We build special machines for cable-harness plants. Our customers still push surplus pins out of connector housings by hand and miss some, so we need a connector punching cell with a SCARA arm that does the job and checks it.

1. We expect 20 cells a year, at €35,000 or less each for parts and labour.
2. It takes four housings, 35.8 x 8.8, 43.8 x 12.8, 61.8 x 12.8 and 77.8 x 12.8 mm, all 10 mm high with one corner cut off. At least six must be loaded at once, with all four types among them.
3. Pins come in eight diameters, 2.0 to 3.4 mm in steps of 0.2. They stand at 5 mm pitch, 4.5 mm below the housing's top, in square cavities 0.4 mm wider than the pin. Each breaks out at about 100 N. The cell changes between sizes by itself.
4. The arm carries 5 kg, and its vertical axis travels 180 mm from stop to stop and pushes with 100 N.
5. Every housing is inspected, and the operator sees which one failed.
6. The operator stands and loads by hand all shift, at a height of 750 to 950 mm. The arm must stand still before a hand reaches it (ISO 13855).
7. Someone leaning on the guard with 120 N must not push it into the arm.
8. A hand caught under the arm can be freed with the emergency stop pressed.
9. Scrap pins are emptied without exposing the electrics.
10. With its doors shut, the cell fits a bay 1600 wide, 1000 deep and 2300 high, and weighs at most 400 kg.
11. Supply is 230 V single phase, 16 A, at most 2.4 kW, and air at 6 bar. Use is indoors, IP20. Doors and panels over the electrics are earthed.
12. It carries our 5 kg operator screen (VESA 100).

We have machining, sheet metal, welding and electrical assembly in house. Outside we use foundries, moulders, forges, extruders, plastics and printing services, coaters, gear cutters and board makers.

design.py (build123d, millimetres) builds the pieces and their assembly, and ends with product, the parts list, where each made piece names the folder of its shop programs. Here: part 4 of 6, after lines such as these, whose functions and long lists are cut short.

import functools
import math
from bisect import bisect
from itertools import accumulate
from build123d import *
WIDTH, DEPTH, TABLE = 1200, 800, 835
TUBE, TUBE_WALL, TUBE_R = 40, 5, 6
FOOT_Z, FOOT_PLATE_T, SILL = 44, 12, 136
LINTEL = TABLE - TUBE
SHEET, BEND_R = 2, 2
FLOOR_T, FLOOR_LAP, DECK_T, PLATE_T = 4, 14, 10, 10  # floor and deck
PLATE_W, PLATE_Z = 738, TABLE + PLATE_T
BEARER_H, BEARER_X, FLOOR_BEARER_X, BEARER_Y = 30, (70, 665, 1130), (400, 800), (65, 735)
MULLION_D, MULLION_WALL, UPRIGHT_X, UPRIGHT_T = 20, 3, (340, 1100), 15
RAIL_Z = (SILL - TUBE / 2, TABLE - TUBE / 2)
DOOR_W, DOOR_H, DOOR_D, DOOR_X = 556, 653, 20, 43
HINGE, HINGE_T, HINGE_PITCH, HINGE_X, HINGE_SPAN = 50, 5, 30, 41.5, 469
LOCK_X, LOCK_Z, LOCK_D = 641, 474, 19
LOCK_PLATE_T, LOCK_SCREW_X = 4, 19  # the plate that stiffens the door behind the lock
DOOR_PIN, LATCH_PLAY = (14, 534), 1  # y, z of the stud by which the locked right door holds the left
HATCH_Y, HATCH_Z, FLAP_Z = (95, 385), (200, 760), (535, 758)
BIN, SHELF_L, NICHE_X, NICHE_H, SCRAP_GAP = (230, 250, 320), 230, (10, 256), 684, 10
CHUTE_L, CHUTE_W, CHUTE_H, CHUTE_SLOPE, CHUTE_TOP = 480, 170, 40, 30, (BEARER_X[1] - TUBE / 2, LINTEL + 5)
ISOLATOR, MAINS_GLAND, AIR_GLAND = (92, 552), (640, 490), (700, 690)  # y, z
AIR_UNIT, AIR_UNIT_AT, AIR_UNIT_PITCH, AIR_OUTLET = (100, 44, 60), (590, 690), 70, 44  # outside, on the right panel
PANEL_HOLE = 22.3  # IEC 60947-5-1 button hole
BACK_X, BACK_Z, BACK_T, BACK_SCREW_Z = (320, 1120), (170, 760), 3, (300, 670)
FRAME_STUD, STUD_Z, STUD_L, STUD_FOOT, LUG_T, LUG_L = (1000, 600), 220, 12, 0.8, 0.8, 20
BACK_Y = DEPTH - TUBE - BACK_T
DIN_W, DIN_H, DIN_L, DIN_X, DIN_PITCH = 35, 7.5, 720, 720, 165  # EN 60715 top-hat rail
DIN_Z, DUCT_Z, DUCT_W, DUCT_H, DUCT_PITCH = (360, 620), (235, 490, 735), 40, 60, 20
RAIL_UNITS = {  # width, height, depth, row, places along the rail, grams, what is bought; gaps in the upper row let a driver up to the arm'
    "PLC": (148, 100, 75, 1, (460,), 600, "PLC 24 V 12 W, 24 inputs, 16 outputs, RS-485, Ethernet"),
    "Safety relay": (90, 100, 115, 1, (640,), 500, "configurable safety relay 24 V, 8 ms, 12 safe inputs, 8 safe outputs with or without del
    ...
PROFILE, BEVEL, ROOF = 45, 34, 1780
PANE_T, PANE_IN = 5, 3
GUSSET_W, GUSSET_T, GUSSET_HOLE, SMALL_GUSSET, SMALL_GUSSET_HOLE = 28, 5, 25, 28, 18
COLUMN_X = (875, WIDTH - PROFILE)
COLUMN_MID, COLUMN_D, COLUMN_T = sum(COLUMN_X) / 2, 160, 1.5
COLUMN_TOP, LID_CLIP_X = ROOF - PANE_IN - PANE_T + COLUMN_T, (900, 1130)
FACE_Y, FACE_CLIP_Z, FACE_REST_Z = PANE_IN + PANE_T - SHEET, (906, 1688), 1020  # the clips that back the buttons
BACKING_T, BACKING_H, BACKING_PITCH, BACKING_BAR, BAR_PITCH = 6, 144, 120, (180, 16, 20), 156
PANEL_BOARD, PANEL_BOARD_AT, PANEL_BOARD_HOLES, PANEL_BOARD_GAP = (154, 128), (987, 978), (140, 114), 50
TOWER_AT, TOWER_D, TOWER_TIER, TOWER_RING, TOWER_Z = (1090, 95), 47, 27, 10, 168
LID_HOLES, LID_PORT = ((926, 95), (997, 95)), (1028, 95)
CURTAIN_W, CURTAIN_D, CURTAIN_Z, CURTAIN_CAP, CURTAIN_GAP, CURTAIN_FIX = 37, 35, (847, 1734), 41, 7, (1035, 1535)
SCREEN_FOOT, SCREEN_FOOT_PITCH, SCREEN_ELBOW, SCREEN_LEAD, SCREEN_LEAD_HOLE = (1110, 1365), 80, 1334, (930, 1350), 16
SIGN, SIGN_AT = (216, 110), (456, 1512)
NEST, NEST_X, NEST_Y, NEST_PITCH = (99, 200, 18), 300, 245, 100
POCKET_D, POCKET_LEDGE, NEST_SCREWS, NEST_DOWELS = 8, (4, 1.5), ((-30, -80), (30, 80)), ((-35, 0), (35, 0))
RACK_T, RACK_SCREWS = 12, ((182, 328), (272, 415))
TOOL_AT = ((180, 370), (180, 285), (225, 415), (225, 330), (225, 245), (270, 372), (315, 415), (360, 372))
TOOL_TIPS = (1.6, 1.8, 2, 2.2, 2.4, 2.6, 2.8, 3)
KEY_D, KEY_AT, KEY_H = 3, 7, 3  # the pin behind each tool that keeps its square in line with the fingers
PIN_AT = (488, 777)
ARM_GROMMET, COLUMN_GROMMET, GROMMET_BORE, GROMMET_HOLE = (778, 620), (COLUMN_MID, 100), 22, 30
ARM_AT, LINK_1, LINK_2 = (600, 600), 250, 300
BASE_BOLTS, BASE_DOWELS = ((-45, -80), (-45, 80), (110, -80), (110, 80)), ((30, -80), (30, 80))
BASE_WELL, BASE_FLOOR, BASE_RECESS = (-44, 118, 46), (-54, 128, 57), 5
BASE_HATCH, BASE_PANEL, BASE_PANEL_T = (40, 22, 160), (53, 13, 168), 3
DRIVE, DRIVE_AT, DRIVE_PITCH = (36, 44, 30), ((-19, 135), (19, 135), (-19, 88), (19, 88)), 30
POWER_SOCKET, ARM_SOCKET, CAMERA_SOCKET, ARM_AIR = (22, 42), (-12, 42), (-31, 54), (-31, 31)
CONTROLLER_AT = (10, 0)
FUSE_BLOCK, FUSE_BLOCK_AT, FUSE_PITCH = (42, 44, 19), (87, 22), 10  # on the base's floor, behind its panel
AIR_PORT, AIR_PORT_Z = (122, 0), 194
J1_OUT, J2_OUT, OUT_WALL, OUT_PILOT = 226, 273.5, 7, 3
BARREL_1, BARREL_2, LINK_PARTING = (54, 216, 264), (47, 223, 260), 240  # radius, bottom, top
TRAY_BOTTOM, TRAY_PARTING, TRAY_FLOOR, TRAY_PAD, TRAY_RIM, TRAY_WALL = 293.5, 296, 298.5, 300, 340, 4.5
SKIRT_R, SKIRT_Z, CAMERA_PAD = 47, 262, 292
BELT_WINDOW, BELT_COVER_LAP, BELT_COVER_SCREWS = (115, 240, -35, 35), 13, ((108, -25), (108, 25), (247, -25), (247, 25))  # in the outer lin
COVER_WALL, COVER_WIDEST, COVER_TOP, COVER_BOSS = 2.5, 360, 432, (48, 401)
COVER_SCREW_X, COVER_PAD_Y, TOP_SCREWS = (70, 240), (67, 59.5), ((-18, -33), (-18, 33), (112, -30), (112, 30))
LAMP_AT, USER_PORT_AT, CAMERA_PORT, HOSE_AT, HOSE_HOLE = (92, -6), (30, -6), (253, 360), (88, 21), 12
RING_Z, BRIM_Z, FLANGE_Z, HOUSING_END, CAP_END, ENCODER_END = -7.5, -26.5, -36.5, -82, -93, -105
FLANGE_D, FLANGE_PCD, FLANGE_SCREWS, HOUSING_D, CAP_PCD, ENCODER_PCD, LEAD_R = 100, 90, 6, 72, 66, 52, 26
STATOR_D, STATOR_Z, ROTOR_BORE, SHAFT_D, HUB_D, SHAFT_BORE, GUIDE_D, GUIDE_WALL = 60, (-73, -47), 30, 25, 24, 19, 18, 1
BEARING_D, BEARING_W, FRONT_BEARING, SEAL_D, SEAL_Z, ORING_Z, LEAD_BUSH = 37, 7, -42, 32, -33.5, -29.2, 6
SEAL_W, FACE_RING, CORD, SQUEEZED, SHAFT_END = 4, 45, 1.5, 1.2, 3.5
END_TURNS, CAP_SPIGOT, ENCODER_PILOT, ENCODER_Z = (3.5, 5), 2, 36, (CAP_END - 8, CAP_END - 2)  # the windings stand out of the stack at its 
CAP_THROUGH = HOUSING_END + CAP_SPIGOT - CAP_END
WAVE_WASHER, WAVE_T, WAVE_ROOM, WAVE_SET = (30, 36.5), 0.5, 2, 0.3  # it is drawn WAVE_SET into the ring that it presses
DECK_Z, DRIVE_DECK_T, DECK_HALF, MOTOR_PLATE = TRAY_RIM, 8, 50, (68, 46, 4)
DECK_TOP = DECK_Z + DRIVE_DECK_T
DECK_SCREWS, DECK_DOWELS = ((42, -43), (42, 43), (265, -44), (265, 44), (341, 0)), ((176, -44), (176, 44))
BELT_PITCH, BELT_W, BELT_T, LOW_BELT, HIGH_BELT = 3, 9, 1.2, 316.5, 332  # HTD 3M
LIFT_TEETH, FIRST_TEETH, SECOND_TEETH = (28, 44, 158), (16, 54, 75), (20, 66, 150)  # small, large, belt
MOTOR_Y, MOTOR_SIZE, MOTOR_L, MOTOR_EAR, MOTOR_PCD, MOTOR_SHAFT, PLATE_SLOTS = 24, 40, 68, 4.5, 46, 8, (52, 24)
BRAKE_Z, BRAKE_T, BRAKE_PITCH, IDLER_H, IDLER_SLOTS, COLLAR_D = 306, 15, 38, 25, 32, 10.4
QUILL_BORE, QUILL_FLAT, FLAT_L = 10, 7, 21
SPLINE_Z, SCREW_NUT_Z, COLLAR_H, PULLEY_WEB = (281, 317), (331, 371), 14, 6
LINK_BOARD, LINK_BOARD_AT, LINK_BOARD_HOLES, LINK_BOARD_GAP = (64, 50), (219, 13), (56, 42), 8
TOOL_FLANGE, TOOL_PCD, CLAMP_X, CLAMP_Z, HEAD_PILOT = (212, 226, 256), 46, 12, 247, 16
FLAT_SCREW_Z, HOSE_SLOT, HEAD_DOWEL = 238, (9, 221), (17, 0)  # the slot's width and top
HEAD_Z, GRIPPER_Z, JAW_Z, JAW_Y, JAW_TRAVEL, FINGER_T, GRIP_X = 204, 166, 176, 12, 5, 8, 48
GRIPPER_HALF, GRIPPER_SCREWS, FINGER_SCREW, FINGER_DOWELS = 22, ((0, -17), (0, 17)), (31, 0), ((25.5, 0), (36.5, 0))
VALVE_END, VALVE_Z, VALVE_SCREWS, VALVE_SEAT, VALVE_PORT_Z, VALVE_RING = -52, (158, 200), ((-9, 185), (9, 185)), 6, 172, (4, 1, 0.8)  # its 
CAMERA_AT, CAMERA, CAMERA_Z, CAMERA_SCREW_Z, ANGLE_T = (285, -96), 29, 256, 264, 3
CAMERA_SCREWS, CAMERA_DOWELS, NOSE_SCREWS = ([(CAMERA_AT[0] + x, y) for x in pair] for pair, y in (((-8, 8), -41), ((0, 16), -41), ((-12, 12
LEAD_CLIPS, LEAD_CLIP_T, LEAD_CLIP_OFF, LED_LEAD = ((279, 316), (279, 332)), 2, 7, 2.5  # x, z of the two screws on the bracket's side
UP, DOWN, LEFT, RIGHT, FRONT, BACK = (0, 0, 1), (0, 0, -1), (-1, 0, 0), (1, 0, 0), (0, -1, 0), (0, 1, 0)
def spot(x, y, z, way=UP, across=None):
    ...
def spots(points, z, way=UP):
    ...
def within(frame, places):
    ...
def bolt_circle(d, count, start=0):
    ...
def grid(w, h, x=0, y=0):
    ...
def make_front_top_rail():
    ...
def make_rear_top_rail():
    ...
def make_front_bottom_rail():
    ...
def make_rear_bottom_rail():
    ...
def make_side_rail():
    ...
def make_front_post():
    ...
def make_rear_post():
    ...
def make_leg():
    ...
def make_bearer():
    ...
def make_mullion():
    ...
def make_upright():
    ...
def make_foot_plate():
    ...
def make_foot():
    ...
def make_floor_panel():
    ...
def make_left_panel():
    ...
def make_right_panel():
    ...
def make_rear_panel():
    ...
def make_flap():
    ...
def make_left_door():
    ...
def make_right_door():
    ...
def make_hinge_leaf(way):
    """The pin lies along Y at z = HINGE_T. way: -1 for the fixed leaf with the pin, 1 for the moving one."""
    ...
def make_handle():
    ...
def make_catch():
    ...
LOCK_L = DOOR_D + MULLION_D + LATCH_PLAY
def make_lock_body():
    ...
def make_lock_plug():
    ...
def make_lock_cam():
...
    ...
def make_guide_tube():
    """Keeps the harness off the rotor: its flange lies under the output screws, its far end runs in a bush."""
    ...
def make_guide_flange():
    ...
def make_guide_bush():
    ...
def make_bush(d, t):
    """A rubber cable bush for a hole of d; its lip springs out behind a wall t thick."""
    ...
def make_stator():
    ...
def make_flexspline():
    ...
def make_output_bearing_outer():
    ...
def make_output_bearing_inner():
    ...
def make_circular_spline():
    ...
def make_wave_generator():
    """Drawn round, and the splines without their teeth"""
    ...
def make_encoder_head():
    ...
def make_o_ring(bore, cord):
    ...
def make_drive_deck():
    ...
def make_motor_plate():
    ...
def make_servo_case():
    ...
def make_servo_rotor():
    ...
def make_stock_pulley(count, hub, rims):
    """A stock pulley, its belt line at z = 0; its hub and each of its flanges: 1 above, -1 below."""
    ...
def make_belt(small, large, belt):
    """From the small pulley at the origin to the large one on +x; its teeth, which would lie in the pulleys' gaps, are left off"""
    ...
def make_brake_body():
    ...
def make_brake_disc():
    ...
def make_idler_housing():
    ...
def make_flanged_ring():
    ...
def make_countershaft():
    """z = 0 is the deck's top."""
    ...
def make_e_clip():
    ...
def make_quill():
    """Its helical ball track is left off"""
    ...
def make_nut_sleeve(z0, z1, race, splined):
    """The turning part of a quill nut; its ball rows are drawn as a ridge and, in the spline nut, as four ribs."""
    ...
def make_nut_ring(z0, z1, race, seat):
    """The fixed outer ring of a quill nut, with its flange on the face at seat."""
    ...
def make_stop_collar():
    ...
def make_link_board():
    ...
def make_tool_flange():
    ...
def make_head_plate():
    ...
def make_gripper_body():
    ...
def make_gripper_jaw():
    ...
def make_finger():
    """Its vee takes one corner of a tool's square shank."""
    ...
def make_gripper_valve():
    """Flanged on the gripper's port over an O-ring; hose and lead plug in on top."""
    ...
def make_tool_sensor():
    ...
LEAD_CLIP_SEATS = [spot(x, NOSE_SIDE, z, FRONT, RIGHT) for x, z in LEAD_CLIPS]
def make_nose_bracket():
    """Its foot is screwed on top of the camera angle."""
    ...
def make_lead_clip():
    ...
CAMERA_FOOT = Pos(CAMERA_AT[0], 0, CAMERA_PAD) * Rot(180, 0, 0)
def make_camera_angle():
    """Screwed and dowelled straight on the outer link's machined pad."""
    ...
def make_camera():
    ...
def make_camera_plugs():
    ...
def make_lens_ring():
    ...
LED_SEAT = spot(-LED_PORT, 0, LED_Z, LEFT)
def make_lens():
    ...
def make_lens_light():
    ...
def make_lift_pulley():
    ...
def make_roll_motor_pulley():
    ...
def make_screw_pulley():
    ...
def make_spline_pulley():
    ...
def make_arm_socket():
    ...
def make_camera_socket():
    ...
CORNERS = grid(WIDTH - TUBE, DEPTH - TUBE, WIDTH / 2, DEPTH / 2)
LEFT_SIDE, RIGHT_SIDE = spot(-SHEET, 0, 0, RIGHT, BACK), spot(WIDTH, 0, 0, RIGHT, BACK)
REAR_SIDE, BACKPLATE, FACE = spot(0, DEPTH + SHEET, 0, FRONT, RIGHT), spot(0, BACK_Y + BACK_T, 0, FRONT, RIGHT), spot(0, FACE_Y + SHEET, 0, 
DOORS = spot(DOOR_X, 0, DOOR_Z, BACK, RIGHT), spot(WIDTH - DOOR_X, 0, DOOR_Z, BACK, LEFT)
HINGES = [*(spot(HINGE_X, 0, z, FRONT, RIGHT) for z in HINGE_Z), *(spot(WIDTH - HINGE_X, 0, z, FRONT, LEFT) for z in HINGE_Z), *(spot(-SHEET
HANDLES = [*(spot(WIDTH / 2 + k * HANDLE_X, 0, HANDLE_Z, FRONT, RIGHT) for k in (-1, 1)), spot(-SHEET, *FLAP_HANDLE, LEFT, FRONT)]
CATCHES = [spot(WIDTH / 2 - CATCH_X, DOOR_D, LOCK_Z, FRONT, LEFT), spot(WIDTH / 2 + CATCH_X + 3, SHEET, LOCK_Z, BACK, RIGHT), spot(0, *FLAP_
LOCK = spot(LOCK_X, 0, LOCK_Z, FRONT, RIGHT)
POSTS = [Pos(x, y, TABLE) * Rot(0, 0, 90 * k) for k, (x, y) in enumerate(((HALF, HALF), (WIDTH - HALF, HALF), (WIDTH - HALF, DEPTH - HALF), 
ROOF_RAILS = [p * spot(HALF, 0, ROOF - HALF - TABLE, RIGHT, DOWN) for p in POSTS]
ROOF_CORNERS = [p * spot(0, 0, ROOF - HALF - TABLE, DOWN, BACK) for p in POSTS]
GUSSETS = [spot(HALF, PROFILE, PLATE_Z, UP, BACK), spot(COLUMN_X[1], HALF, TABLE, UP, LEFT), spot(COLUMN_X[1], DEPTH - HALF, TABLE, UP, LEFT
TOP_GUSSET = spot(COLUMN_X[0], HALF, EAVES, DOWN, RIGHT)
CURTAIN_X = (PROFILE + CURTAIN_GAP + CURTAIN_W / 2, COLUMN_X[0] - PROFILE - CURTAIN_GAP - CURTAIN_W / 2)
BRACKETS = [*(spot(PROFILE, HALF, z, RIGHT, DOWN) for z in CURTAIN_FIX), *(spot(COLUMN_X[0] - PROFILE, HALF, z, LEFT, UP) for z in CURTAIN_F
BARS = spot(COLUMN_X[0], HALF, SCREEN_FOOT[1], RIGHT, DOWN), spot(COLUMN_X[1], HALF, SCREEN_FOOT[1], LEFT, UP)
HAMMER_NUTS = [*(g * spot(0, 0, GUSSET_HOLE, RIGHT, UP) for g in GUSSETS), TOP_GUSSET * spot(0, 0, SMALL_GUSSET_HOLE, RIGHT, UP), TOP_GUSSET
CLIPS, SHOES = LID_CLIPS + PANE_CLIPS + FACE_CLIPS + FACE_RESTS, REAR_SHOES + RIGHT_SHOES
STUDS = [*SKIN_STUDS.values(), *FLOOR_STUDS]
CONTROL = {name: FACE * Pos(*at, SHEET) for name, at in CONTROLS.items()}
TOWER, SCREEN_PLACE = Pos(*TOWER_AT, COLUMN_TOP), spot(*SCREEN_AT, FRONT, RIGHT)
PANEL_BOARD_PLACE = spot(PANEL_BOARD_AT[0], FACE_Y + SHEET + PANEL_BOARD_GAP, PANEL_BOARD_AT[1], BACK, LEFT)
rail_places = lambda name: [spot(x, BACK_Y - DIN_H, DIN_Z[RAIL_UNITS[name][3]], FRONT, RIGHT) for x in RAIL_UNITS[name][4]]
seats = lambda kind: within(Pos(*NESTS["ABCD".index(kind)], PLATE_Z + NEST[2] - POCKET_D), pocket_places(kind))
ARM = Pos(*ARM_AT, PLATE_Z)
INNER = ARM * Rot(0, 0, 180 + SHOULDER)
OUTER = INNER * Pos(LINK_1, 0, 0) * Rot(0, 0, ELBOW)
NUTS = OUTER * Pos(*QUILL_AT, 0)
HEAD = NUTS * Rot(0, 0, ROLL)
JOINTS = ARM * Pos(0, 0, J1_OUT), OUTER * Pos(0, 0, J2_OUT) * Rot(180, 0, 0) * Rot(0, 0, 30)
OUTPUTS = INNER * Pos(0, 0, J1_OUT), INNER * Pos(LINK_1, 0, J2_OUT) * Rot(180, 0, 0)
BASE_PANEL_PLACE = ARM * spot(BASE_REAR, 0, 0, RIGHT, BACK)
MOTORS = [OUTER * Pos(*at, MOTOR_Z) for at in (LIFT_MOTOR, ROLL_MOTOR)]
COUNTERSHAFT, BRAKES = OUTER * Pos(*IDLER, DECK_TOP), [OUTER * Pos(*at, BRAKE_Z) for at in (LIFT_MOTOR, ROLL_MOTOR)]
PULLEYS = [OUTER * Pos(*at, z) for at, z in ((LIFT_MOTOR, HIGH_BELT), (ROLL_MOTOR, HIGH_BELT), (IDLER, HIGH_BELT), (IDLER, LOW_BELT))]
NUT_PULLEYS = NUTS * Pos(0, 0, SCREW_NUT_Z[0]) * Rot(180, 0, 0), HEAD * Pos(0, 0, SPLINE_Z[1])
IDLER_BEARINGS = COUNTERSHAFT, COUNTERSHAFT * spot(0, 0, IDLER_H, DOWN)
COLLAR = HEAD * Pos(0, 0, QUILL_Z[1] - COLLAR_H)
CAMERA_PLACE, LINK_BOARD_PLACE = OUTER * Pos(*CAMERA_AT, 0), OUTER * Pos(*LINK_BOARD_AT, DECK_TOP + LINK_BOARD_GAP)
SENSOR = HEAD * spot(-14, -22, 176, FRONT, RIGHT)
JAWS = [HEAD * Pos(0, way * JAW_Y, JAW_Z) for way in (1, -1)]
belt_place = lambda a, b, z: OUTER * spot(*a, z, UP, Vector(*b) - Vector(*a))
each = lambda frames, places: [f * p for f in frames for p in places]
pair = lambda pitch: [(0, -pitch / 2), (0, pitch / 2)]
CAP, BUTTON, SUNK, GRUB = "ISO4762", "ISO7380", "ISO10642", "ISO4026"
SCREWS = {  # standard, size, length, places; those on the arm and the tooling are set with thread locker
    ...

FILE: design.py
    "Top plate screw": (BUTTON, 3, 6, within(OUTER, spots(TOP_SCREWS, COVER_TOP + SHEET))),

    "Camera screw": (CAP, 3, 8, within(CAMERA_PLACE, [spot(x, CAMERA / 2 + ANGLE_T, CAMERA_SCREW_Z, BACK) for x in (-10, 10)])),
    "Camera angle screw": (CAP, 4, 10, within(OUTER, spots(CAMERA_SCREWS, CAMERA_PAD - ANGLE_T, DOWN))),
    "Nose screw": (BUTTON, 3, 8, within(OUTER, spots(NOSE_SCREWS, CAMERA_PAD - ANGLE_T, DOWN))),
    "Lead clip screw": (CAP, 3, 6, [OUTER * p * Pos(0, 0, LEAD_CLIP_T) for p in LEAD_CLIP_SEATS]),
    "Belt cover screw": (BUTTON, 3, 8, within(OUTER, spots(BELT_COVER_SCREWS, TRAY_BOTTOM - SHEET, DOWN))),
    "Collar screw": (CAP, 3, 12, [COLLAR * spot(11.5, -4, COLLAR_H / 2, FRONT)]),
    "Clamp screw": (CAP, 4, 12, within(HEAD, [spot(x, -4, CLAMP_Z, FRONT) for x in (-CLAMP_X, CLAMP_X)])),
    "Flange set screw": (GRUB, 4, 8, [HEAD * spot(0, -QUILL_FLAT - 8, FLAT_SCREW_Z, FRONT)]),
    "Head screw": (CAP, 4, 16, within(HEAD, spots(bolt_circle(TOOL_PCD, 4, 45), TOOL_FLANGE[1] - 5))),
    "Gripper screw": (SUNK, 4, 16, within(HEAD, spots(GRIPPER_SCREWS, TOOL_FLANGE[0]))),
    "Valve screw": (CAP, 3, 30, within(HEAD, [spot(VALVE_END + VALVE_SEAT, y, z, LEFT) for y, z in VALVE_SCREWS])),
    "Sensor screw": (BUTTON, 3, 12, [SENSOR * Pos(0, 0, 7)]),
    "Finger screw": (CAP, 4, 16, each(JAWS, spots([FINGER_SCREW], -FINGER_T, DOWN))),
}
screws = lambda name: [place * make_screw(*SCREWS[name][:3]) for place in SCREWS[name][3]]
HINGE_NUTS = [s * spot(0, 0, -HINGE_T - SHEET, DOWN) for s in SCREWS["Door hinge screw"][3] + SCREWS["Frame hinge screw"][3][8:]]
BACK_NUTS = [spot(x, BACK_Y + BACK_T, z, BACK) for x, z, _ in RAIL_SCREWS]
RING_NUTS = [*(c * spot(0, 0, -SHEET, DOWN) for c in CONTROL.values()), TOWER * spot(0, 0, -COLUMN_T, DOWN), *within(BASE_PANEL_PLACE, spots([ARM_SOCKET, POWER_SOCKET], 0, DOWN))]
LOCK_NUTS = within(RIGHT_SIDE, spots([MAINS_GLAND, AIR_GLAND], 0, DOWN)) + within(OUTER, spots([LAMP_AT, USER_PORT_AT], COVER_TOP, DOWN))


if __name__ == "__main__":
    assembly = Compound(children=[
        Pos(0, TUBE / 2, RAIL_Z[0]) * make_front_bottom_rail(),  # Front bottom rail-1
        Pos(0, DEPTH - TUBE / 2, RAIL_Z[0]) * make_rear_bottom_rail(),  # Rear bottom rail-1
        Pos(0, TUBE / 2, RAIL_Z[1]) * make_front_top_rail(),  # Front top rail-1
        Pos(0, DEPTH - TUBE / 2, RAIL_Z[1]) * make_rear_top_rail(),  # Rear top rail-1
        *[p * make_side_rail() for z in RAIL_Z for p in (spot(TUBE / 2, TUBE, z, UP, BACK), spot(WIDTH - TUBE / 2, DEPTH - TUBE, z, UP, FRONT))],  # Side rail
        *[p * make_front_post() for p in (spot(*CORNERS[0], LINTEL, FRONT, DOWN), spot(*CORNERS[2], SILL, FRONT, UP))],  # Front post
        *[spot(*at, SILL, FRONT, UP) * make_rear_post() for at in CORNERS[1::2]],  # Rear post
        *[spot(*at, FOOT_Z + FOOT_PLATE_T, FRONT, UP) * make_leg() for at in CORNERS],  # Leg
        *[Pos(*at, FOOT_Z) * make_foot_plate() for at in CORNERS],  # Foot plate
        *[Pos(*at, 0) * make_foot() for at in CORNERS],  # Levelling foot
        *[spot(*at, FOOT_Z, DOWN) * make_nut(12, 18, 6) for at in CORNERS],  # Foot nut
        *[spot(x, TUBE, z - BEARER_H / 2, UP, BACK) * make_bearer() for row, z in ((BEARER_X, TABLE - DECK_T), (FLOOR_BEARER_X, SILL)) for x in row],  # Bearer
        spot(WIDTH / 2, DOOR_D + MULLION_D / 2, SILL, FRONT, UP) * make_mullion(),  # Mullion-1
        *[spot(x, DEPTH - TUBE + UPRIGHT_T / 2, SILL, FRONT, UP) * make_upright() for x in UPRIGHT_X],  # Upright
        Pos(0, 0, SILL) * make_floor_panel(),  # Floor panel-1
        spot(FLOOR_LAP + 6, sum(HATCH_Y) / 2, HATCH_Z[0] + 1, DOWN, RIGHT) * make_bin_shelf(),  # Bin shelf-1
        spot(NICHE_X[1], sum(HATCH_Y) / 2, SILL + FLOOR_T, LEFT, FRONT) * make_bin_niche(),  # Bin niche-1
        Pos(FLOOR_LAP + BIN[0] / 2, sum(HATCH_Y) / 2, HATCH_Z[0] + 1) * make_bin(),  # Scrap bin-1
        Pos(CHUTE_TOP[0], NEST_Y, CHUTE_TOP[1]) * Rot(0, -CHUTE_SLOPE, 0) * make_chute(),  # Chute-1
        LEFT_SIDE * make_left_panel(),  # Left panel-1
        RIGHT_SIDE * make_right_panel(),  # Right panel-1
        REAR_SIDE * make_rear_panel(),  # Rear panel-1
        LEFT_SIDE * make_flap(),  # Flap-1
        DOORS[0] * make_left_door(),  # Left door-1
        DOORS[1] * make_right_door(),  # Right door-1
        *[p * make_hinge_leaf(-1) for p in HINGES],  # Fixed hinge leaf
        *[p * make_hinge_leaf(1) for p in HINGES],  # Moving hinge leaf
        *[p * make_nut(5, 8, 4.7) for p in HINGE_NUTS],  # Hinge nut
        *[p * make_handle() for p in HANDLES],  # Handle
        *[p * make_catch() for p in CATCHES],  # Magnetic catch
        LOCK * make_lock_body(),  # Lock body-1
        LOCK * make_lock_plug(),  # Lock plug-1
        LOCK * make_lock_cam(),  # Lock cam-1
        LOCK * Pos(0, 0, -SHEET - LOCK_PLATE_T) * make_lock_plate(),  # Lock plate-1
        LOCK * spot(0, 0, -SHEET - LOCK_PLATE_T, DOWN) * Rot(0, 0, 30) * make_nut(LOCK_D, 22, 4),  # Lock nut-1
        LOCK * Pos(0, 0, -LOCK_L - 3.8) * make_ring(4.3, 9, 0, 0.8),  # Cam washer-1
        spot(DOOR_X + DOOR_W, *DOOR_PIN, RIGHT) * make_weld_stud(6.5),  # Door pin-1
        *[p * make_weld_stud(13) for p in STUDS],  # Earth stud
        *[p * Pos(0, 0, STUD_FOOT) * make_earth_lug() for p in STUDS],  # Earth lug
        *[p * Pos(0, 0, STUD_FOOT + LUG_T) * make_nut(5, 8, 4.7) for p in STUDS],  # Earth nut
        Pos(0, 0, TABLE - DECK_T) * make_deck(),  # Deck-1
        *[spot(*at, TABLE - DECK_T - BEARER_H, DOWN) * make_nut(8, 13, 6.8) for at in DECK_BOLTS],  # Deck nut
        Pos(*ARM_GROMMET, TABLE) * make_grommet(GROMMET_BORE, GROMMET_HOLE, DECK_T, 18),  # Deck grommet-1
        Pos(*COLUMN_GROMMET, TABLE) * make_grommet(GROMMET_BORE, GROMMET_HOLE, DECK_T, 18),  # Deck grommet-2
        BACKPLATE * make_backplate(),  # Backplate-1
        *[p * make_nut(5, 8, 4.7) for p in BACK_NUTS],  # Backplate nut
        *[BACKPLATE * Pos(DIN_X, z, BACK_T) * make_din_rail() for z in DIN_Z],  # DIN rail
        *[BACKPLATE * Pos(DIN_X, z, BACK_T) * make_duct() for z in DUCT_Z],  # Wiring duct
        *[p * make_rail_unit("PLC") for p in rail_places("PLC")],  # PLC
        *[p * make_rail_unit("Safety relay") for p in rail_places("Safety relay")],  # Safety relay
        *[p * make_rail_unit("Network switch") for p in rail_places("Network switch")],  # Network switch
        *[p * make_rail_unit("Logic supply") for p in rail_places("Logic supply")],  # Logic supply
        *[p * make_rail_unit("Terminal strip") for p in rail_places("Terminal strip")],  # Terminal strip
        *[p * make_rail_unit("Circuit protector") for p in rail_places("Circuit protector")],  # Circuit protector
        *[p * make_rail_unit("Vision computer") for p in rail_places("Vision computer")],  # Vision computer
        *[p * make_rail_unit("Drive supply") for p in rail_places("Drive supply")],  # Drive supply
        *[p * make_rail_unit("Brake chopper") for p in rail_places("Brake chopper")],  # Brake chopper
        *[p * make_rail_unit("Contactor") for p in rail_places("Contactor")],  # Contactor
        *[p * make_rail_unit("Breaker") for p in rail_places("Breaker")],  # Breaker
        *[p * make_rail_unit("Earth terminal") for p in rail_places("Earth terminal")],  # Earth terminal
        RIGHT_SIDE * Pos(*AIR_UNIT_AT, SHEET) * make_air_unit(),  # Air unit-1
        RIGHT_SIDE * Pos(*ISOLATOR, SHEET) * make_isolator_plate(),  # Isolator plate-1
        RIGHT_SIDE * Pos(*ISOLATOR, SHEET) * make_isolator_knob(),  # Isolator knob-1
        RIGHT_SIDE * spot(*ISOLATOR, 0, DOWN) * make_isolator_switch(),  # Isolator switch-1
        *[RIGHT_SIDE * Pos(*at, SHEET) * make_gland() for at in (MAINS_GLAND, AIR_GLAND)],  # Gland
        *[p * make_nut(16, 20, 4) for p in LOCK_NUTS],  # Backing nut
        *[p * make_nut(22, 26, 5) for p in RING_NUTS],  # Ring nut

        Pos(0, 0, TABLE) * make_tooling_plate(),  # Tooling plate-1
        Pos(*NESTS[0], PLATE_Z) * make_nest("A"),  # Nest A-1
        Pos(*NESTS[1], PLATE_Z) * make_nest("B"),  # Nest B-1
        Pos(*NESTS[2], PLATE_Z) * make_nest("C"),  # Nest C-1
        Pos(*NESTS[3], PLATE_Z) * make_nest("D"),  # Nest D-1
        *[p * make_connector("A") for p in seats("A")],  # Connector A
        *[p * make_connector("B") for p in seats("B")],  # Connector B
        *[p * make_connector("C") for p in seats("C")],  # Connector C
        *[p * make_connector("D") for p in seats("D")],  # Connector D
        *[Pos(*at, PLATE_Z + NEST[2]) * make_dome_lamp(12, 17, 7, 16) for at in LAMPS],  # Nest lamp
        *[Pos(*at, PLATE_Z - 8) * make_dowel(6, 16) for at in on_arm(BASE_DOWELS) + on_nests(NEST_DOWELS)],  # Plate dowel
        Pos(0, 0, PLATE_Z) * make_tool_rack(),  # Tool rack-1
        *[Pos(*at, PLATE_Z + RACK_T + KEY_H - 10) * make_dowel(KEY_D, 10) for at in KEYS],  # Key pin
        Pos(*TOOL_AT[0], PLATE_Z + RACK_T) * make_punch(TOOL_TIPS[0]),  # Punch A-1
        Pos(*TOOL_AT[1], PLATE_Z + RACK_T) * make_punch(TOOL_TIPS[1]),  # Punch B-1
        Pos(*TOOL_AT[2], PLATE_Z + RACK_T) * make_punch(TOOL_TIPS[2]),  # Punch C-1
        Pos(*TOOL_AT[3], PLATE_Z + RACK_T) * make_punch(TOOL_TIPS[3]),  # Punch D-1
        Pos(*TOOL_AT[4], PLATE_Z + RACK_T) * make_punch(TOOL_TIPS[4]),  # Punch E-1
        Pos(*TOOL_AT[5], PLATE_Z + RACK_T) * make_punch(TOOL_TIPS[5]),  # Punch F-1
        Pos(*TOOL_AT[6], PLATE_Z + RACK_T) * make_punch(TOOL_TIPS[6]),  # Punch G-1
        Pos(*TOOL_AT[7], PLATE_Z + RACK_T) * make_punch(TOOL_TIPS[7]),  # Punch H-1
        Pos(*PIN_AT, PLATE_Z) * make_reference_pin(),  # Reference pin-1

        *[p * make_hood_post() for p in POSTS],  # Hood post
        Pos(COLUMN_X[0] - HALF, HALF, TABLE) * make_column_post(),  # Column post-1
        *[p * make_long_roof_rail() for p in ROOF_RAILS[0::2]],  # Long roof rail
        *[p * make_short_roof_rail() for p in ROOF_RAILS[1::2]],  # Short roof rail
        *[p * make_corner() for p in ROOF_CORNERS],  # Corner connector
        *[p * make_corner_cap() for p in ROOF_CORNERS],  # Corner cap
        *[p * make_gusset(PROFILE, GUSSET_HOLE) for p in GUSSETS],  # Gusset
        TOP_GUSSET * make_gusset(SMALL_GUSSET, SMALL_GUSSET_HOLE),  # Small gusset-1
        *[p * make_hammer_nut() for p in HAMMER_NUTS],  # Hammer nut
        *[p * make_panel_clip() for p in CLIPS],  # Panel clip
        *[p * make_pane_shoe() for p in SHOES],  # Pane shoe
        spot(PANE_IN, 0, 0, RIGHT, BACK) * make_side_pane(),  # Side pane-1
        spot(WIDTH - PANE_IN - PANE_T, 0, 0, RIGHT, BACK) * make_right_pane(),  # Right pane-1
        spot(0, DEPTH, 0, FRONT, RIGHT) * make_rear_pane(),  # Rear pane-1
        Pos(0, 0, ROOF - PANE_IN - PANE_T) * make_roof_pane(),  # Roof pane-1
        spot(SIGN_AT[0], DEPTH - PANE_IN - PANE_T, SIGN_AT[1], FRONT, RIGHT) * make_sign(),  # Warning sign-1
        *[p * make_curtain_bracket() for p in BRACKETS],  # Curtain bracket
        *[Pos(x, 0, CURTAIN_Z[0] + CURTAIN_CAP) * make_curtain_bar() for x in CURTAIN_X],  # Curtain bar
        *[Pos(x, 0, z) * make_curtain_cap() for x in CURTAIN_X for z in (CURTAIN_Z[0], CURTAIN_Z[1] - CURTAIN_CAP)],  # Curtain cap
        *[Pos(x, 0, CURTAIN_Z[0]) * make_curtain_window() for x in (CURTAIN_X[0] + CURTAIN_W / 2, CURTAIN_X[1] - CURTAIN_W / 2 - 1)],  # Curtain window
        spot(COLUMN_MID, COLUMN_D, TABLE, FRONT, RIGHT) * make_column_box(),  # Column box-1
        *[Pos(*at, COLUMN_TOP) * make_grommet(8, PANEL_HOLE, COLUMN_T, 8) for at in LID_HOLES],  # Lid grommet
        Pos(*LID_PORT, COLUMN_TOP) * make_air_fitting(4.2, 14, 26),  # Lid port-1
        FACE * make_column_face(),  # Column face-1
        FACE * Pos(0, 0, -BACKING_T) * make_screen_backing(),  # Screen backing-1
        *[p * Pos(0, -BAR_OFF, BACKING_BAR[2] / 2) * make_backing_bar() for p in BARS],  # Backing bar
        FACE * Pos(*SCREEN_LEAD, SHEET) * make_grommet(7, SCREEN_LEAD_HOLE, SHEET + BACKING_T, 5),  # Face grommet-1
        CONTROL["Counter"] * make_meter(36, 36),  # Counter-1
        CONTROL["Display"] * make_meter(64, 36),  # Display-1
        CONTROL["Data socket"] * make_meter(29, 25),  # Data socket-1
        CONTROL["Gauge"] * make_button(32, 8),  # Gauge-1
        CONTROL["Stop button"] * make_button(52, 3),  # Stop button-1
        CONTROL["Stop button"] * make_stop_knob(),  # Stop knob-1
        CONTROL["Reset button"] * make_button(30, 6),  # Reset button-1
        CONTROL["Reset button"] * make_button_cap(21, 6, 9),  # Reset cap-1
        CONTROL["Start button"] * make_button(38, 8),  # Start button-1
        CONTROL["Start button"] * make_button_cap(29, 8, 18),  # Start cap-1
        *[PANEL_BOARD_PLACE * spot(*at, 0, DOWN) * make_nut(3, 5.5, PANEL_BOARD_GAP) for at in grid(*PANEL_BOARD_HOLES)],  # Board pillar
        PANEL_BOARD_PLACE * make_panel_board(),  # Panel board-1
        Pos(SCREEN_FOOT[0], FACE_Y, SCREEN_FOOT[1]) * make_screen_arm(),  # Screen arm-1
        SCREEN_PLACE * make_screen(),  # Screen-1
        SCREEN_PLACE * make_screen_gasket(),  # Screen gasket-1
        SCREEN_PLACE * make_screen_glass(),  # Screen glass-1
        TOWER * make_tower_stem(),  # Tower stem-1
        TOWER * Pos(0, 0, TOWER_Z) * make_tower_tier(TOWER_TIER),  # Green tier-1
        TOWER * Pos(0, 0, TOWER_Z + TOWER_TIER + TOWER_RING) * make_tower_tier(TOWER_TIER),  # Amber tier-1
        TOWER * Pos(0, 0, TOWER_Z + 2 * (TOWER_TIER + TOWER_RING)) * make_tower_tier(TOWER_TIER),  # Red tier-1
        *[TOWER * Pos(0, 0, TOWER_Z + TOWER_TIER + k * (TOWER_TIER + TOWER_RING)) * make_tower_tier(TOWER_RING) for k in range(3)],  # Tower ring

        ARM * make_arm_base(),  # Arm base-1
        ARM * Pos(0, 0, BASE_RECESS - SHEET) * make_base_floor(),  # Base floor-1
        ARM * Pos(*CONTROLLER_AT, BASE_RECESS) * make_arm_controller(),  # Arm controller-1
        ARM * Pos(*FUSE_BLOCK_AT, BASE_RECESS) * make_fuse_block(),  # Fuse block-1
        BASE_PANEL_PLACE * make_base_panel(),  # Base panel-1
        BASE_PANEL_PLACE * make_rear_cover(),  # Rear cover-1
        *[BASE_PANEL_PLACE * spot(*at, 0, DOWN, RIGHT) * make_servo_drive() for at in DRIVE_AT],  # Servo drive
        BASE_PANEL_PLACE * Pos(*ARM_SOCKET, BASE_PANEL_T) * make_arm_socket(),  # Arm socket-1
        BASE_PANEL_PLACE * Pos(*POWER_SOCKET, BASE_PANEL_T) * make_arm_socket(),  # Power socket-1
        BASE_PANEL_PLACE * Pos(*CAMERA_SOCKET, BASE_PANEL_T) * make_camera_socket(),  # Camera socket-1
        BASE_PANEL_PLACE * spot(*CAMERA_SOCKET, 0, DOWN) * make_nut(12, 14, 3),  # Socket nut-1
        BASE_PANEL_PLACE * Pos(*ARM_AIR, BASE_PANEL_T) * make_air_fitting(4.2, 12, 10),  # Air bulkhead-1
        *[p * make_nut(8, 11, 3.5) for p in (BASE_PANEL_PLACE * spot(*ARM_AIR, 0, DOWN), spot(*LID_PORT, COLUMN_TOP - COLUMN_T, DOWN))],  # Bulkhead nut
        ARM * Pos(*AIR_PORT, AIR_PORT_Z) * make_air_fitting(4.2, 18, 21),  # Air port-1
        *[p * make_motor_housing() for p in JOINTS],  # Motor housing
        *[p * make_stator() for p in JOINTS],  # Stator
        *[p * make_ring(ROTOR_BORE, 38, *STATOR_Z) for p in JOINTS],  # Rotor
        *[p * make_rotor_shaft() for p in JOINTS],  # Rotor shaft
        *[p * make_race(SHAFT_D, 28.8, BEARING_W) for p in each(JOINTS, [Pos(0, 0, FRONT_BEARING), Pos(0, 0, HOUSING_END - BEARING_W)])],  # Shaft bearing inner
        *[p * make_race(BEARING_D, 28.9, BEARING_W) for p in each(JOINTS, [Pos(0, 0, FRONT_BEARING), Pos(0, 0, HOUSING_END - BEARING_W)])],  # Shaft bearing outer
        *[p * make_end_cap() for p in JOINTS],  # End cap
        *[p * Pos(0, 0, HOUSING_END - BEARING_W - WAVE_ROOM) * make_wave_washer() for p in JOINTS],  # Wave washer
        *[p * spot(LEAD_R, 0, CAP_END, DOWN) * make_bush(LEAD_BUSH, CAP_THROUGH) for p in JOINTS],  # Lead bush
        *[p * make_ring(HUB_D, 34, *ENCODER_Z) for p in JOINTS],  # Encoder ring
        *[p * make_encoder_head() for p in JOINTS],  # Encoder head
        *[p * Pos(0, 0, ENCODER_END) * make_guide_bush() for p in JOINTS],  # Guide bush
        *[p * make_ring(SHAFT_D, SEAL_D, SEAL_Z, SEAL_Z + SEAL_W) for p in JOINTS],  # Lip seal
        *[p * Pos(0, 0, ORING_Z + SQUEEZED / 2) * make_o_ring(63, CORD) for p in JOINTS],  # Reducer O-ring
        *[p * make_flexspline() for p in JOINTS],  # Flexspline
        *[p * make_output_bearing_outer() for p in JOINTS],  # Output bearing outer
        *[p * make_wave_generator() for p in JOINTS],  # Wave generator
        *[p * make_output_bearing_inner() for p in OUTPUTS],  # Output bearing inner
        *[p * make_circular_spline() for p in OUTPUTS],  # Circular spline
        *[p * make_guide_tube() for p in OUTPUTS],  # Guide tube
        *[p * Pos(0, 0, OUT_WALL) * make_guide_flange() for p in OUTPUTS],  # Guide flange
        *[p * make_ring(HUB_D, SEAL_D, 0, SEAL_W) for p in OUTPUTS],  # Output seal
        *[p * Pos(0, 0, SQUEEZED / 2) * make_o_ring(FACE_RING, CORD) for p in OUTPUTS],  # Output O-ring
        INNER * make_inner_link(),  # Inner link-1
        INNER * Pos(0, 0, BARREL_1[2]) * make_shoulder_cap(),  # Shoulder cap-1
        INNER * Pos(LINK_1, 0, BARREL_2[1] - SHEET) * make_elbow_cap(),  # Elbow cap-1
        OUTER * make_outer_link(),  # Outer link-1
        OUTER * make_drive_deck(),  # Drive deck-1
        OUTER * Pos(0, 0, TRAY_BOTTOM - SHEET) * make_belt_cover(),  # Belt cover-1
        *[OUTER * Pos(*at, DECK_Z - 5) * make_dowel(4, 12) for at in DECK_DOWELS],  # Deck dowel
        *[p * Pos(0, 0, -MOTOR_PLATE[2]) * make_motor_plate() for p in MOTORS],  # Motor plate
        *[p * make_servo_case() for p in MOTORS],  # Servo case
        *[p * make_servo_rotor() for p in MOTORS],  # Servo rotor
        PULLEYS[0] * make_lift_pulley(),  # Lift pulley-1
        PULLEYS[1] * make_roll_motor_pulley(),  # Roll motor pulley-1
        PULLEYS[2] * make_stock_pulley(FIRST_TEETH[1], 0, (-1,)),  # Large counter pulley-1
        PULLEYS[3] * make_stock_pulley(SECOND_TEETH[0], -1, (1,)),  # Small counter pulley-1
        NUT_PULLEYS[0] * make_screw_pulley(),  # Screw pulley-1
        NUT_PULLEYS[1] * make_spline_pulley(),  # Spline pulley-1
        belt_place(LIFT_MOTOR, QUILL_AT, HIGH_BELT) * make_belt(*LIFT_TEETH),  # Lift belt-1

        belt_place(ROLL_MOTOR, IDLER, HIGH_BELT) * make_belt(*FIRST_TEETH),  # First roll belt-1
        belt_place(IDLER, QUILL_AT, LOW_BELT) * make_belt(*SECOND_TEETH),  # Second roll belt-1
        *[p * make_brake_body() for p in BRAKES],  # Brake body
        *[p * make_brake_disc() for p in BRAKES],  # Brake disc
        *[p * Pos(*at, BRAKE_T) * make_ring(3.2, 6, 0, DECK_TOP - BRAKE_Z - BRAKE_T) for p in BRAKES for at in pair(BRAKE_PITCH)],  # Brake spacer
        COUNTERSHAFT * make_idler_housing(),  # Countershaft housing-1
        COUNTERSHAFT * make_countershaft(),  # Countershaft-1
        *[p * make_flanged_ring() for p in IDLER_BEARINGS],  # Countershaft bearing outer
        *[p * make_race(MOTOR_SHAFT, 12.4, 5) for p in IDLER_BEARINGS],  # Countershaft bearing inner
        COUNTERSHAFT * Pos(0, 0, IDLER_H + 0.05) * make_e_clip(),  # E-clip-1
        NUTS * make_nut_ring(SPLINE_Z[0] + 2, TRAY_PAD + 8, 293, TRAY_PAD),  # Spline nut ring-1
        HEAD * make_nut_sleeve(*SPLINE_Z, 293, True),  # Spline nut-1
        NUTS * make_nut_ring(DECK_Z, SCREW_NUT_Z[1] - 2, 360, DECK_TOP),  # Screw nut ring-1
        NUTS * make_nut_sleeve(*SCREW_NUT_Z, 360, False),  # Screw nut-1
        HEAD * make_quill(),  # Quill-1
        COLLAR * make_stop_collar(),  # Stop collar-1
        LINK_BOARD_PLACE * make_link_board(),  # Link board-1
        *[LINK_BOARD_PLACE * Pos(*at, 0) * make_ring(3.2, 6, -LINK_BOARD_GAP, 0) for at in grid(*LINK_BOARD_HOLES)],  # Board spacer
        OUTER * make_link_cover(),  # Link cover-1
        *[OUTER * p * make_ring(3, 4, -4, 0) for p in spots(TOP_SCREWS, COVER_TOP) + spots(NOSE_SCREWS, CAMERA_PAD, DOWN) + LEAD_CLIP_SEATS],  # Cover insert
        OUTER * Pos(0, 0, COVER_TOP) * make_top_plate(),  # Top plate-1
        OUTER * Pos(*LAMP_AT, COVER_TOP + SHEET) * make_dome_lamp(16, 28, 11, 10),  # Status lamp-1
        OUTER * Pos(*USER_PORT_AT, COVER_TOP + SHEET) * make_user_port(),  # User port-1
        OUTER * Pos(*HOSE_AT, COVER_TOP + SHEET) * make_grommet(8, HOSE_HOLE, SHEET, 16),  # Hose grommet-1
        OUTER * make_nose_bracket(),  # Nose bracket-1
        *[OUTER * p * make_lead_clip() for p in LEAD_CLIP_SEATS],  # Lead clip
        OUTER * CAMERA_FOOT * make_camera_angle(),  # Camera angle-1
        *[OUTER * Pos(*at, CAMERA_PAD - ANGLE_T) * make_dowel(3, 10) for at in CAMERA_DOWELS],  # Camera dowel
        CAMERA_PLACE * make_camera(),  # Camera-1
        CAMERA_PLACE * make_camera_plugs(),  # Camera plugs-1
        CAMERA_PLACE * make_lens_ring(),  # Lens ring-1
        CAMERA_PLACE * make_lens(),  # Lens-1
        CAMERA_PLACE * LED_SEAT * make_lens_light(),  # Lens light-1
        HEAD * make_tool_flange(),  # Tool flange-1
        HEAD * make_head_plate(),  # Head plate-1
        HEAD * Pos(*HEAD_DOWEL, HEAD_Z - 6) * make_dowel(4, 20),  # Head dowel-1
        HEAD * make_gripper_body(),  # Gripper body-1
        HEAD * make_gripper_valve(),  # Gripper valve-1
        HEAD * spot(-GRIPPER_HALF - VALVE_RING[2] / 2, 0, VALVE_PORT_Z, RIGHT) * make_o_ring(*VALVE_RING[:2]),  # Valve O-ring-1
        SENSOR * make_tool_sensor(),  # Jaw sensor-1
        *[p * make_gripper_jaw() for p in JAWS],  # Gripper jaw
        *[p * make_dowel(3, 12) for p in each(JAWS, spots(FINGER_DOWELS, -6))],  # Finger dowel
        *[HEAD * spot(0, way * JAW_Y, JAW_Z - FINGER_T / 2, (0, 0, way), RIGHT) * make_finger() for way in (1, -1)],  # Finger

        *screws("Panel screw"),  # Panel screw
        *screws("Frame hinge screw"),  # Frame hinge screw
        *screws("Door hinge screw"),  # Door hinge screw
        *screws("Handle screw"),  # Handle screw
        *screws("Mullion screw"),  # Mullion screw
        *screws("Catch screw"),  # Catch screw
        *screws("Cam screw"),  # Cam screw
        *screws("Lock plate screw"),  # Lock plate screw
        *screws("Air unit screw"),  # Air unit screw
        *screws("Isolator screw"),  # Isolator screw
        *screws("Deck bolt"),  # Deck bolt
        *screws("Plate screw"),  # Plate screw
        *screws("Table screw"),  # Table screw
        *screws("Backplate screw"),  # Backplate screw
        *screws("Rail screw"),  # Rail screw
        *screws("Nest screw"),  # Nest screw
        *screws("Rack screw"),  # Rack screw
        *screws("Gusset screw"),  # Gusset screw
        *screws("Corner screw"),  # Corner screw
        *screws("Pane screw"),  # Pane screw
        *screws("Rear pane screw"),  # Rear pane screw
        *screws("Shoe screw"),  # Shoe screw
        *screws("Bracket screw"),  # Bracket screw
        *screws("Curtain screw"),  # Curtain screw
        *screws("Box screw"),  # Box screw
        *screws("Panel board screw"),  # Panel board screw
        *screws("Screen screw"),  # Screen screw
        *screws("Screen arm screw"),  # Screen arm screw
        *screws("Backing screw"),  # Backing screw
        *screws("Bar screw"),  # Bar screw
        *screws("Base bolt"),  # Base bolt
        *screws("Base floor screw"),  # Base floor screw
        *screws("Controller screw"),  # Controller screw
        *screws("Fuse block screw"),  # Fuse block screw
        *screws("Rear cover screw"),  # Rear cover screw
        *screws("Base panel screw"),  # Base panel screw
        *screws("Drive screw"),  # Drive screw
        *screws("End cap screw"),  # End cap screw
        *screws("Encoder screw"),  # Encoder screw
        *screws("Reducer screw"),  # Reducer screw
        *screws("Cartridge screw"),  # Cartridge screw
        *screws("Output screw"),  # Output screw
        *screws("Hard stop screw"),  # Hard stop screw
        *screws("Shoulder cap screw"),  # Shoulder cap screw
        *screws("Elbow cap screw"),  # Elbow cap screw
        *screws("Nut flange screw"),  # Nut flange screw
        *screws("Nut pulley screw"),  # Nut pulley screw
        *screws("Motor screw"),  # Motor screw
        *screws("Tension screw"),  # Tension screw
        *screws("Set screw"),  # Set screw
        *screws("Brake screw"),  # Brake screw
        *screws("Drive deck screw"),  # Drive deck screw
        *screws("Link board screw"),  # Link board screw
        *screws("Cover screw"),  # Cover screw
        *screws("Top plate screw"),  # Top plate screw
        *screws("Camera screw"),  # Camera screw
        *screws("Camera angle screw"),  # Camera angle screw
        *screws("Nose screw"),  # Nose screw
        *screws("Lead clip screw"),  # Lead clip screw
        *screws("Belt cover screw"),  # Belt cover screw
        *screws("Collar screw"),  # Collar screw
        *screws("Clamp screw"),  # Clamp screw
        *screws("Flange set screw"),  # Flange set screw
        *screws("Head screw"),  # Head screw
        *screws("Gripper screw"),  # Gripper screw
        *screws("Valve screw"),  # Valve screw
        *screws("Sensor screw"),  # Sensor screw
        *screws("Finger screw"),  # Finger screw
    ])

    def named(name, first=1, last=None):
        return [f"{name}-{k}" for k in range(first, (last or first) + 1)]

    def ones(*names):
        return [f"{name}-1" for name in names]

    def all_of(*names):
        return [copy for name in names for copy in named(name, 1, len(SCREWS[name][3]))]

    def half_of(name, k):
        count = len(SCREWS[name][3]) // 2
        return named(name, (k - 1) * count + 1, k * count)

    def made(material, finish):
        return {"material": material, "finish": finish}

    def thread(d, pitch, z0, z1, male=False):
        return {"male": male, "d": d, "pitch": pitch, "from": [0, 0, z0], "to": [0, 0, z1]}

    def threads(part):
        return [{"male": False, "d": h["d"], "pitch": h["pitch"], "from": h["at"], "to": tuple(Vector(h["at"]) - Vector(h["way"]) * h["depth"])} for h in part.features["holes"] if h["kind"] == "tap"]

    def bought(what, finish, grams, material="steel", tapped=None, male=None, female=None, **more):
        listed = (threads(tapped) if tapped else []) + ([thread(*male, male=True)] if male else []) + ([thread(*female)] if female else [])
        return {"bought": what, "finish": finish, "grams": grams, "material": material, **({"threads": listed} if listed else {}), **more}

    S235, DC01, ALU, CAST, EXTRUDED = "mild steel S235", "steel DC01", "aluminium 6061-T6", "aluminium A356", "aluminium 6063-T6"
    BLACK, SILVER, GREY, LIGHT = "#242424 paint", "aluminium", "#7b7b7b paint", "#b9b9b7 paint"
    DARK, M22 = "#1c1c1c plastic", (22, 1.5, 0, -12)
    REDUCER = "strain wave reducer, hat type size 17, 50:1, hollow, with cross-roller output bearing"
    TORQUE_MOTOR = "frameless servo motor 60 x 26, 48 V 200 W, 0.64 N m rated, 1.9 N m peak"
    SERVO = "servo motor 40 mm, 48 V 100 W, 0.32 N m rated, 0.95 N m peak, with 17-bit battery-less multi-turn absolute encoder"
    BALL_SCREW = "ball screw 16 x 16 with spline grooves, hollow, with rotary nut in its angular-contact ring"
    SPLINE_NUT, ENCODER = "rotary ball spline nut 16 in its angular-contact ring", "hollow absolute encoder kit 17 bit, battery-less multi-turn, 5 V"
    SPRING_BRAKE, GRIPPER = "spring-applied brake 24 V 5 W, 0.32 N m", "parallel gripper, air cylinder with two jaws, 2 x 5 mm, single-acting: 60 N shut without air, open at 6 bar; T-slot guides for 500 N and 15 N m a jaw"
    CURTAIN, TOWER_LAMP = "safety light grid sensor 24 V, type 4, 14 mm resolution, 10 ms, 880 high with no blind ends, sender or receiver", "signal tower 24 V 4 W, three LED tiers"
    MONITOR, CAM_LOCK, LEAF = "touch screen 20 inch, 24 V 25 W, VESA 100", "quarter-turn cam lock 19, grip 41, with key", "surface hinge 50 x 50, die-cast"
    STOP, RESET, START = "emergency stop switch 22 mm, two break contacts 24 V", "push button switch 22 mm, white, 24 V", "push button switch 22 mm, green, 24 V"
    OPERATOR, INSPECTOR, LENS = "isolator handle, red on yellow, for four screws at 48 x 48", "camera 29 mm, 5 MP, GigE with PoE, C-mount", "telecentric lens 0.16 x, C-mount, with coaxial LED light 24 V 3 W"

    BRIGHT = ("Frame hinge screw", "Door hinge screw", "Plate screw", "Nest screw", "Rack screw", "Pane screw", "Panel board screw", "Top plate screw", "Gusset screw", "Bracket screw", "Gripper screw", "Finger screw",
              "Catch screw", "Lock plate screw", "Table screw", "Backing screw", "Valve screw", "Rear pane screw", "Lead clip screw")

    pieces = {
        **dict.fromkeys(("Front bottom rail", "Rear bottom rail", "Front top rail", "Rear top rail", "Side rail", "Front post", "Rear post", "Leg", "Foot plate", "Bearer", "Mullion", "Upright", "Floor panel"), made(S235, BLACK)),
        **dict.fromkeys(("Bin shelf", "Bin niche", "Chute", "Left panel", "Right panel", "Rear panel", "Left door", "Right door"), made(DC01, BLACK)),
        "Deck": made(S235, "#3a3a3a paint"), "Flap": made(DC01, LIGHT), "Backplate": made("galvanised steel DX51D", "zinc steel"),
        "Column face": made(DC01, "#0585bd paint"), "Column box": made(DC01, "#0585bd paint"),
        **dict.fromkeys(("Hood post", "Column post", "Long roof rail", "Short roof rail"), made(EXTRUDED, SILVER)),
        **dict.fromkeys(("Side pane", "Right pane", "Rear pane", "Roof pane"), made("PC", "clear")),
        **dict.fromkeys(("Tooling plate", "Nest A", "Nest B", "Nest C", "Nest D", "Tool rack", "Motor housing", "End cap", "Drive deck", "Lift pulley", "Roll motor pulley", "Screw pulley", "Spline pulley", "Countershaft housing", "Head plate"), made(ALU, SILVER)),
        **{f"Punch {k}": made("tool steel O1", "steel") for k in "ABCDEFGH"},
        "Arm base": made(CAST, GREY), "Inner link": made(CAST, BLACK), "Outer link": made(CAST, BLACK),
        "Shoulder cap": made(ALU, BLACK), "Elbow cap": made("aluminium 5052-H32", BLACK), "Belt cover": made("aluminium 5052-H32", BLACK), "Top plate": made("aluminium 5052-H32", LIGHT),
        "Base floor": made("aluminium 5052-H32", SILVER), "Base panel": made("aluminium 5052-H32", SILVER), "Camera angle": made("structural steel S355", "zinc steel"),
        "Link cover": made("PA12", LIGHT), "Rear cover": made("PA12", GREY), "Nose bracket": made("PA12", "#1f7bf0 paint"),
        "Rotor shaft": made("steel C45", "steel"), "Countershaft": made("steel C45", "steel"), **dict.fromkeys(("Guide tube", "Guide flange"), made("stainless steel 304", "stainless steel")),
        **dict.fromkeys(("Motor plate", "Screen backing", "Backing bar", "Lock plate"), made(S235, "zinc steel")), "Tool flange": made("steel C45", "blackened steel"), "Finger": made("stainless steel 304", "stainless steel"),
        "Link board": made("FR4", "green plastic"), "Panel board": made("FR4", "green plastic"),
    }
    pieces = {name: {"folder": name.lower().replace(" ", "_"), **kind} for name, kind in pieces.items()} | {
        **{name: {"bought": f"{standard} M{m}x{length}", "finish": "stainless steel" if name in BRIGHT else "blackened steel"} for name, (standard, m, length, _) in SCREWS.items()},
        **{name: bought(unit[6], "#c9c9c4 plastic", unit[5], "ABS V0") for name, unit in RAIL_UNITS.items()},
        **{f"Connector {k}": bought(f"connector housing, type {k}", finish, 3, "PA6", prop=True) for k, finish in zip("ABCD", ("#55585a plastic", DARK, "white plastic", DARK))},
        "Levelling foot": bought("levelling foot 50 x M12", "stainless steel", 170, male=(12, 1.75, 22, 80)),
        "Foot nut": {"bought": "ISO4035 M12"}, "Deck nut": {"bought": "ISO4032 M8"}, "Cam washer": {"bought": "ISO7089 M4"}, **dict.fromkeys(("Hinge nut", "Backplate nut", "Earth nut"), {"bought": "ISO4032 M5"}),
        "Earth stud": bought("earthing weld stud M5 x 12 with a 13 mm contact flange", "steel", 3, male=(5, 0.8, STUD_FOOT, STUD_L)), "Door pin": bought("plain weld pin 5 x 12, ISO 13918 UT", "steel", 2),
        "Earth lug": bought("ring terminal M5 for 4 mm2", "copper", 2, "copper"),
        "Plate dowel": {"bought": "ISO2338 6x16"}, "Deck dowel": {"bought": "ISO2338 4x12"}, "E-clip": {"bought": "DIN6799 6"}, "Cover insert": {"bought": "INSERT M3x4"},
        "Key pin": {"bought": "ISO2338 3x10"}, "Camera dowel": {"bought": "ISO2338 3x10"}, "Finger dowel": {"bought": "ISO2338 3x12"}, "Head dowel": {"bought": "ISO2338 4x20"}, "Valve O-ring": {"bought": "ORING 4x1"},
        "Shaft bearing inner": {"bought": "BEARING 6805"}, "Shaft bearing outer": {"bought": "BEARING 6805"}, "Reducer O-ring": {"bought": "ORING 63x1.5"}, "Output O-ring": {"bought": "ORING 45x1.5"},
        "Scrap bin": bought("stacking bin 230 x 250 x 320", "#6b5f58 plastic", 950, "PP"),
        "Fixed hinge leaf": bought(LEAF, BLACK, 35, "zinc"), "Moving hinge leaf": bought(LEAF, BLACK, 30, "zinc"),
        "Handle": bought("bow handle 8 x 100", "stainless steel", 55, tapped=make_handle()),
        "Magnetic catch": bought("magnetic door catch 40 N", DARK, 25, "PA6", make_catch()),
        "Lock body": bought(CAM_LOCK, "chrome", 50, "zinc", male=(LOCK_D, 1, 0, -16)), "Lock plug": bought(CAM_LOCK, "chrome", 40, "zinc", make_lock_plug()),
        "Lock cam": bought("lock tongue 42 mm for an 8 mm square", "zinc steel", 20), "Lock nut": bought("lock nut M19 x 1", "zinc steel", 5, female=(LOCK_D, 1, 0, 4)),
        "Deck grommet": bought(f"grommet for a {GROMMET_HOLE} mm hole", "black rubber", 12, "rubber"), "Lid grommet": bought("grommet for a 22 mm hole", "black rubber", 5, "rubber"),
        "Face grommet": bought("grommet for a 16 mm hole in an 8 mm wall", "black rubber", 3, "rubber"), "Hose grommet": bought(f"sleeved grommet for a {HOSE_HOLE} mm hole", "black rubber", 4, "rubber"),
        "Air unit": bought("filter regulator G1/4 6 bar with 24 V dump valve and pressure switch", "#c9c9c4 plastic", 900, "aluminium", make_air_unit()),
        "DIN rail": bought("top-hat rail 35 x 7.5, 720 long", "zinc steel", 250), "Wiring duct": bought("slotted wiring duct 40 x 60, 720 long", "grey plastic", 220, "PVC"),
        "Isolator plate": bought(OPERATOR, "#e8b90c plastic", 18, "PA6"), "Isolator knob": bought(OPERATOR, "#d0211c plastic", 25, "PA6"),
        "Isolator switch": bought("isolator switch 230 V 25 A, two poles, with a flange for four M4 screws at 48 x 48", "grey plastic", 140, "PA6 V0", make_isolator_switch()),
        "Gland": bought("cable gland M16", DARK, 8, "PA6", male=(16, 1.5, 0, -8)),
        "Backing nut": bought("lock nut M16 x 1.5", DARK, 2, "PA6", female=(16, 1.5, 0, 4)), "Ring nut": bought("ring nut M22 x 1.5", DARK, 2, "PA6", female=(22, 1.5, 0, 5)),
        "Nest lamp": bought("indicator lamp 12 mm, red LED 24 V", "#e0201c plastic", 6, "PC", male=(12, 1, 0, -16)),
        "Reference pin": bought("rest pin 15 x 21 with M6 stud", "blackened steel", 24, male=(6, 1, 0, -8)),
        "Corner connector": bought("corner connector for three 45 mm bevel profiles", BLACK, 60, "zinc"), "Corner cap": bought("push-on cap for a corner connector", DARK, 5, "PA6"),
        "Gusset": bought("die-cast gusset 45 x 45", "#77797b paint", 45, "aluminium"), "Small gusset": bought("die-cast gusset 28 x 28", "#77797b paint", 22, "aluminium"),
        "Hammer nut": bought("hammer nut M5, slot 8", "zinc steel", 4, tapped=make_hammer_nut()),
        "Panel clip": bought("quarter-turn panel clip, slot 8, with M5 nut", "#9a9a9a plastic", 14, "PA6", make_panel_clip()),
        "Pane shoe": bought("die-cast panel angle 24 x 24, tapped M5", BLACK, 35, "zinc", make_pane_shoe()),
        "Warning sign": bought("warning sign plate 216 x 110", "#e4e4e4 plastic", 30, "PVC"),
        "Curtain bar": bought(CURTAIN, "#c4a62c paint", 950, "aluminium", make_curtain_bar()), "Curtain cap": bought(CURTAIN, DARK, 60, "PA6"), "Curtain window": bought(CURTAIN, DARK, 25, "acrylic"),
        "Curtain bracket": bought("side bracket for a light curtain", "zinc steel", 55),
        "Counter": bought("cycle counter 24 V, 22 mm mount", "#4a4a4a plastic", 40, "ABS", male=M22), "Display": bought("status display 24 V, 22 mm mount", "#4a4a4a plastic", 60, "ABS", male=M22),
        "Data socket": bought("USB panel socket 22 mm, for the barcode reader", DARK, 25, "ABS", male=M22), "Gauge": bought("air pressure gauge 32 mm, 10 bar", "#dfe2ee plastic", 35, "ABS", male=M22),
        "Stop button": bought(STOP, "#e8a20c plastic", 45, "PA6", male=M22), "Stop knob": bought(STOP, "#d0211c plastic", 20, "PA6"),
        "Reset button": bought(RESET, "#4a4a4a plastic", 30, "PA6", male=M22), "Reset cap": bought(RESET, "#cfd3e6 plastic", 2, "PC"),
        "Start button": bought(START, DARK, 35, "PA6", male=M22), "Start cap": bought(START, "#6cc01a plastic", 5, "PC"),
        "Board pillar": bought("hexagon pillar M3 x 50", "brass", 8, "brass", female=(3, 0.5, 0, PANEL_BOARD_GAP)),
        "Screen arm": bought("folding monitor arm, VESA 100, 8 kg", BLACK, 1800, "aluminium", make_screen_arm()),
        "Screen": bought(MONITOR, DARK, 4200, "ABS", make_screen()), "Screen glass": bought(MONITOR, "#c9c9c9 paint", 600, "glass"), "Screen gasket": bought(MONITOR, "black rubber", 18, "rubber"),
        "Tower stem": bought(TOWER_LAMP, DARK, 160, "PC", male=M22), "Tower ring": bought(TOWER_LAMP, DARK, 10, "PC"),
        "Green tier": bought(TOWER_LAMP, "#6cc01a plastic", 35, "PC"), "Amber tier": bought(TOWER_LAMP, "#c9ae3c plastic", 35, "PC"), "Red tier": bought(TOWER_LAMP, "#c8201c plastic", 35, "PC"),
        "Arm controller": bought("four-axis motion controller module 24 V 10 W, with two-channel safe stop, safe speed and safe zone monitor", "green plastic", 180, "FR4", make_arm_controller()),
        "Servo drive": bought("servo drive module 48 V, 10 A, 20 A peak, with safe torque off and safe brake output", "#2b2f36 plastic", 60, "FR4", make_servo_drive()),
        "Fuse block": bought("fuse block 58 V, four ways with a common return, with mini blade fuses 2 x 10 A and 2 x 7.5 A", DARK, 45, "PA6 V0", make_fuse_block()),
        "Arm socket": bought("hybrid socket and plug 22 mm: 24 V, four safety lines, Ethernet", DARK, 50, "PA6", male=M22), "Power socket": bought("power socket and plug 22 mm, two poles, 48 V 50 A", DARK, 55, "PA6", male=M22),
        "Camera socket": bought("Ethernet socket and plug M12, X-coded, four pairs", "brass", 20, "brass", male=(12, 1, 0, -10)), "Socket nut": bought("lock nut M12 x 1", "brass", 1.4, "brass", female=(12, 1, 0, 3)),
        "Air bulkhead": bought("push-in bulkhead fitting 4 mm, M8 x 1", "brass", 8, "brass", male=(8, 1, 0, -7)), "Bulkhead nut": bought("lock nut M8 x 1", "brass", 1.5, "brass", female=(8, 1, 0, 3.5)),
        "Air port": bought("blanked user air port M8", LIGHT, 20, "aluminium", male=(8, 1.25, 0, -7)), "Lid port": bought("blanked bulkhead air port M8 x 1", "stainless steel", 20, male=(8, 1, 0, -7)),
        "Stator": bought(TORQUE_MOTOR, "copper", 300), "Rotor": bought(TORQUE_MOTOR, "steel", 85),
        "Encoder ring": bought(ENCODER, "steel", 18), "Encoder head": bought(ENCODER, DARK, 30, "aluminium"),
        "Guide bush": bought("flanged plain bush 18 x 20 x 4", "white plastic", 0.6, "acetal (POM)"),
        "Wave washer": bought("wave spring washer 30 x 36.5 x 0.5, 3.3 high when free, 120 N at 2", "steel", 1, "spring steel", flexible=True),
        "Lead bush": bought(f"cable bush for a {LEAD_BUSH} mm hole in a {CAP_THROUGH} mm wall", "black rubber", 0.3, "rubber"),
        "Lip seal": bought("shaft seal 25 x 32 x 4", "black rubber", 3, "rubber NBR"), "Output seal": bought("shaft seal 24 x 32 x 4", "black rubber", 3, "rubber NBR"),
        "Flexspline": bought(REDUCER, "steel", 70), "Output bearing outer": bought(REDUCER, "steel", 220), "Output bearing inner": bought(REDUCER, "steel", 165),
        "Circular spline": bought(REDUCER, "blackened steel", 70, tapped=make_circular_spline()), "Wave generator": bought(REDUCER, "steel", 60, tapped=make_wave_generator()),
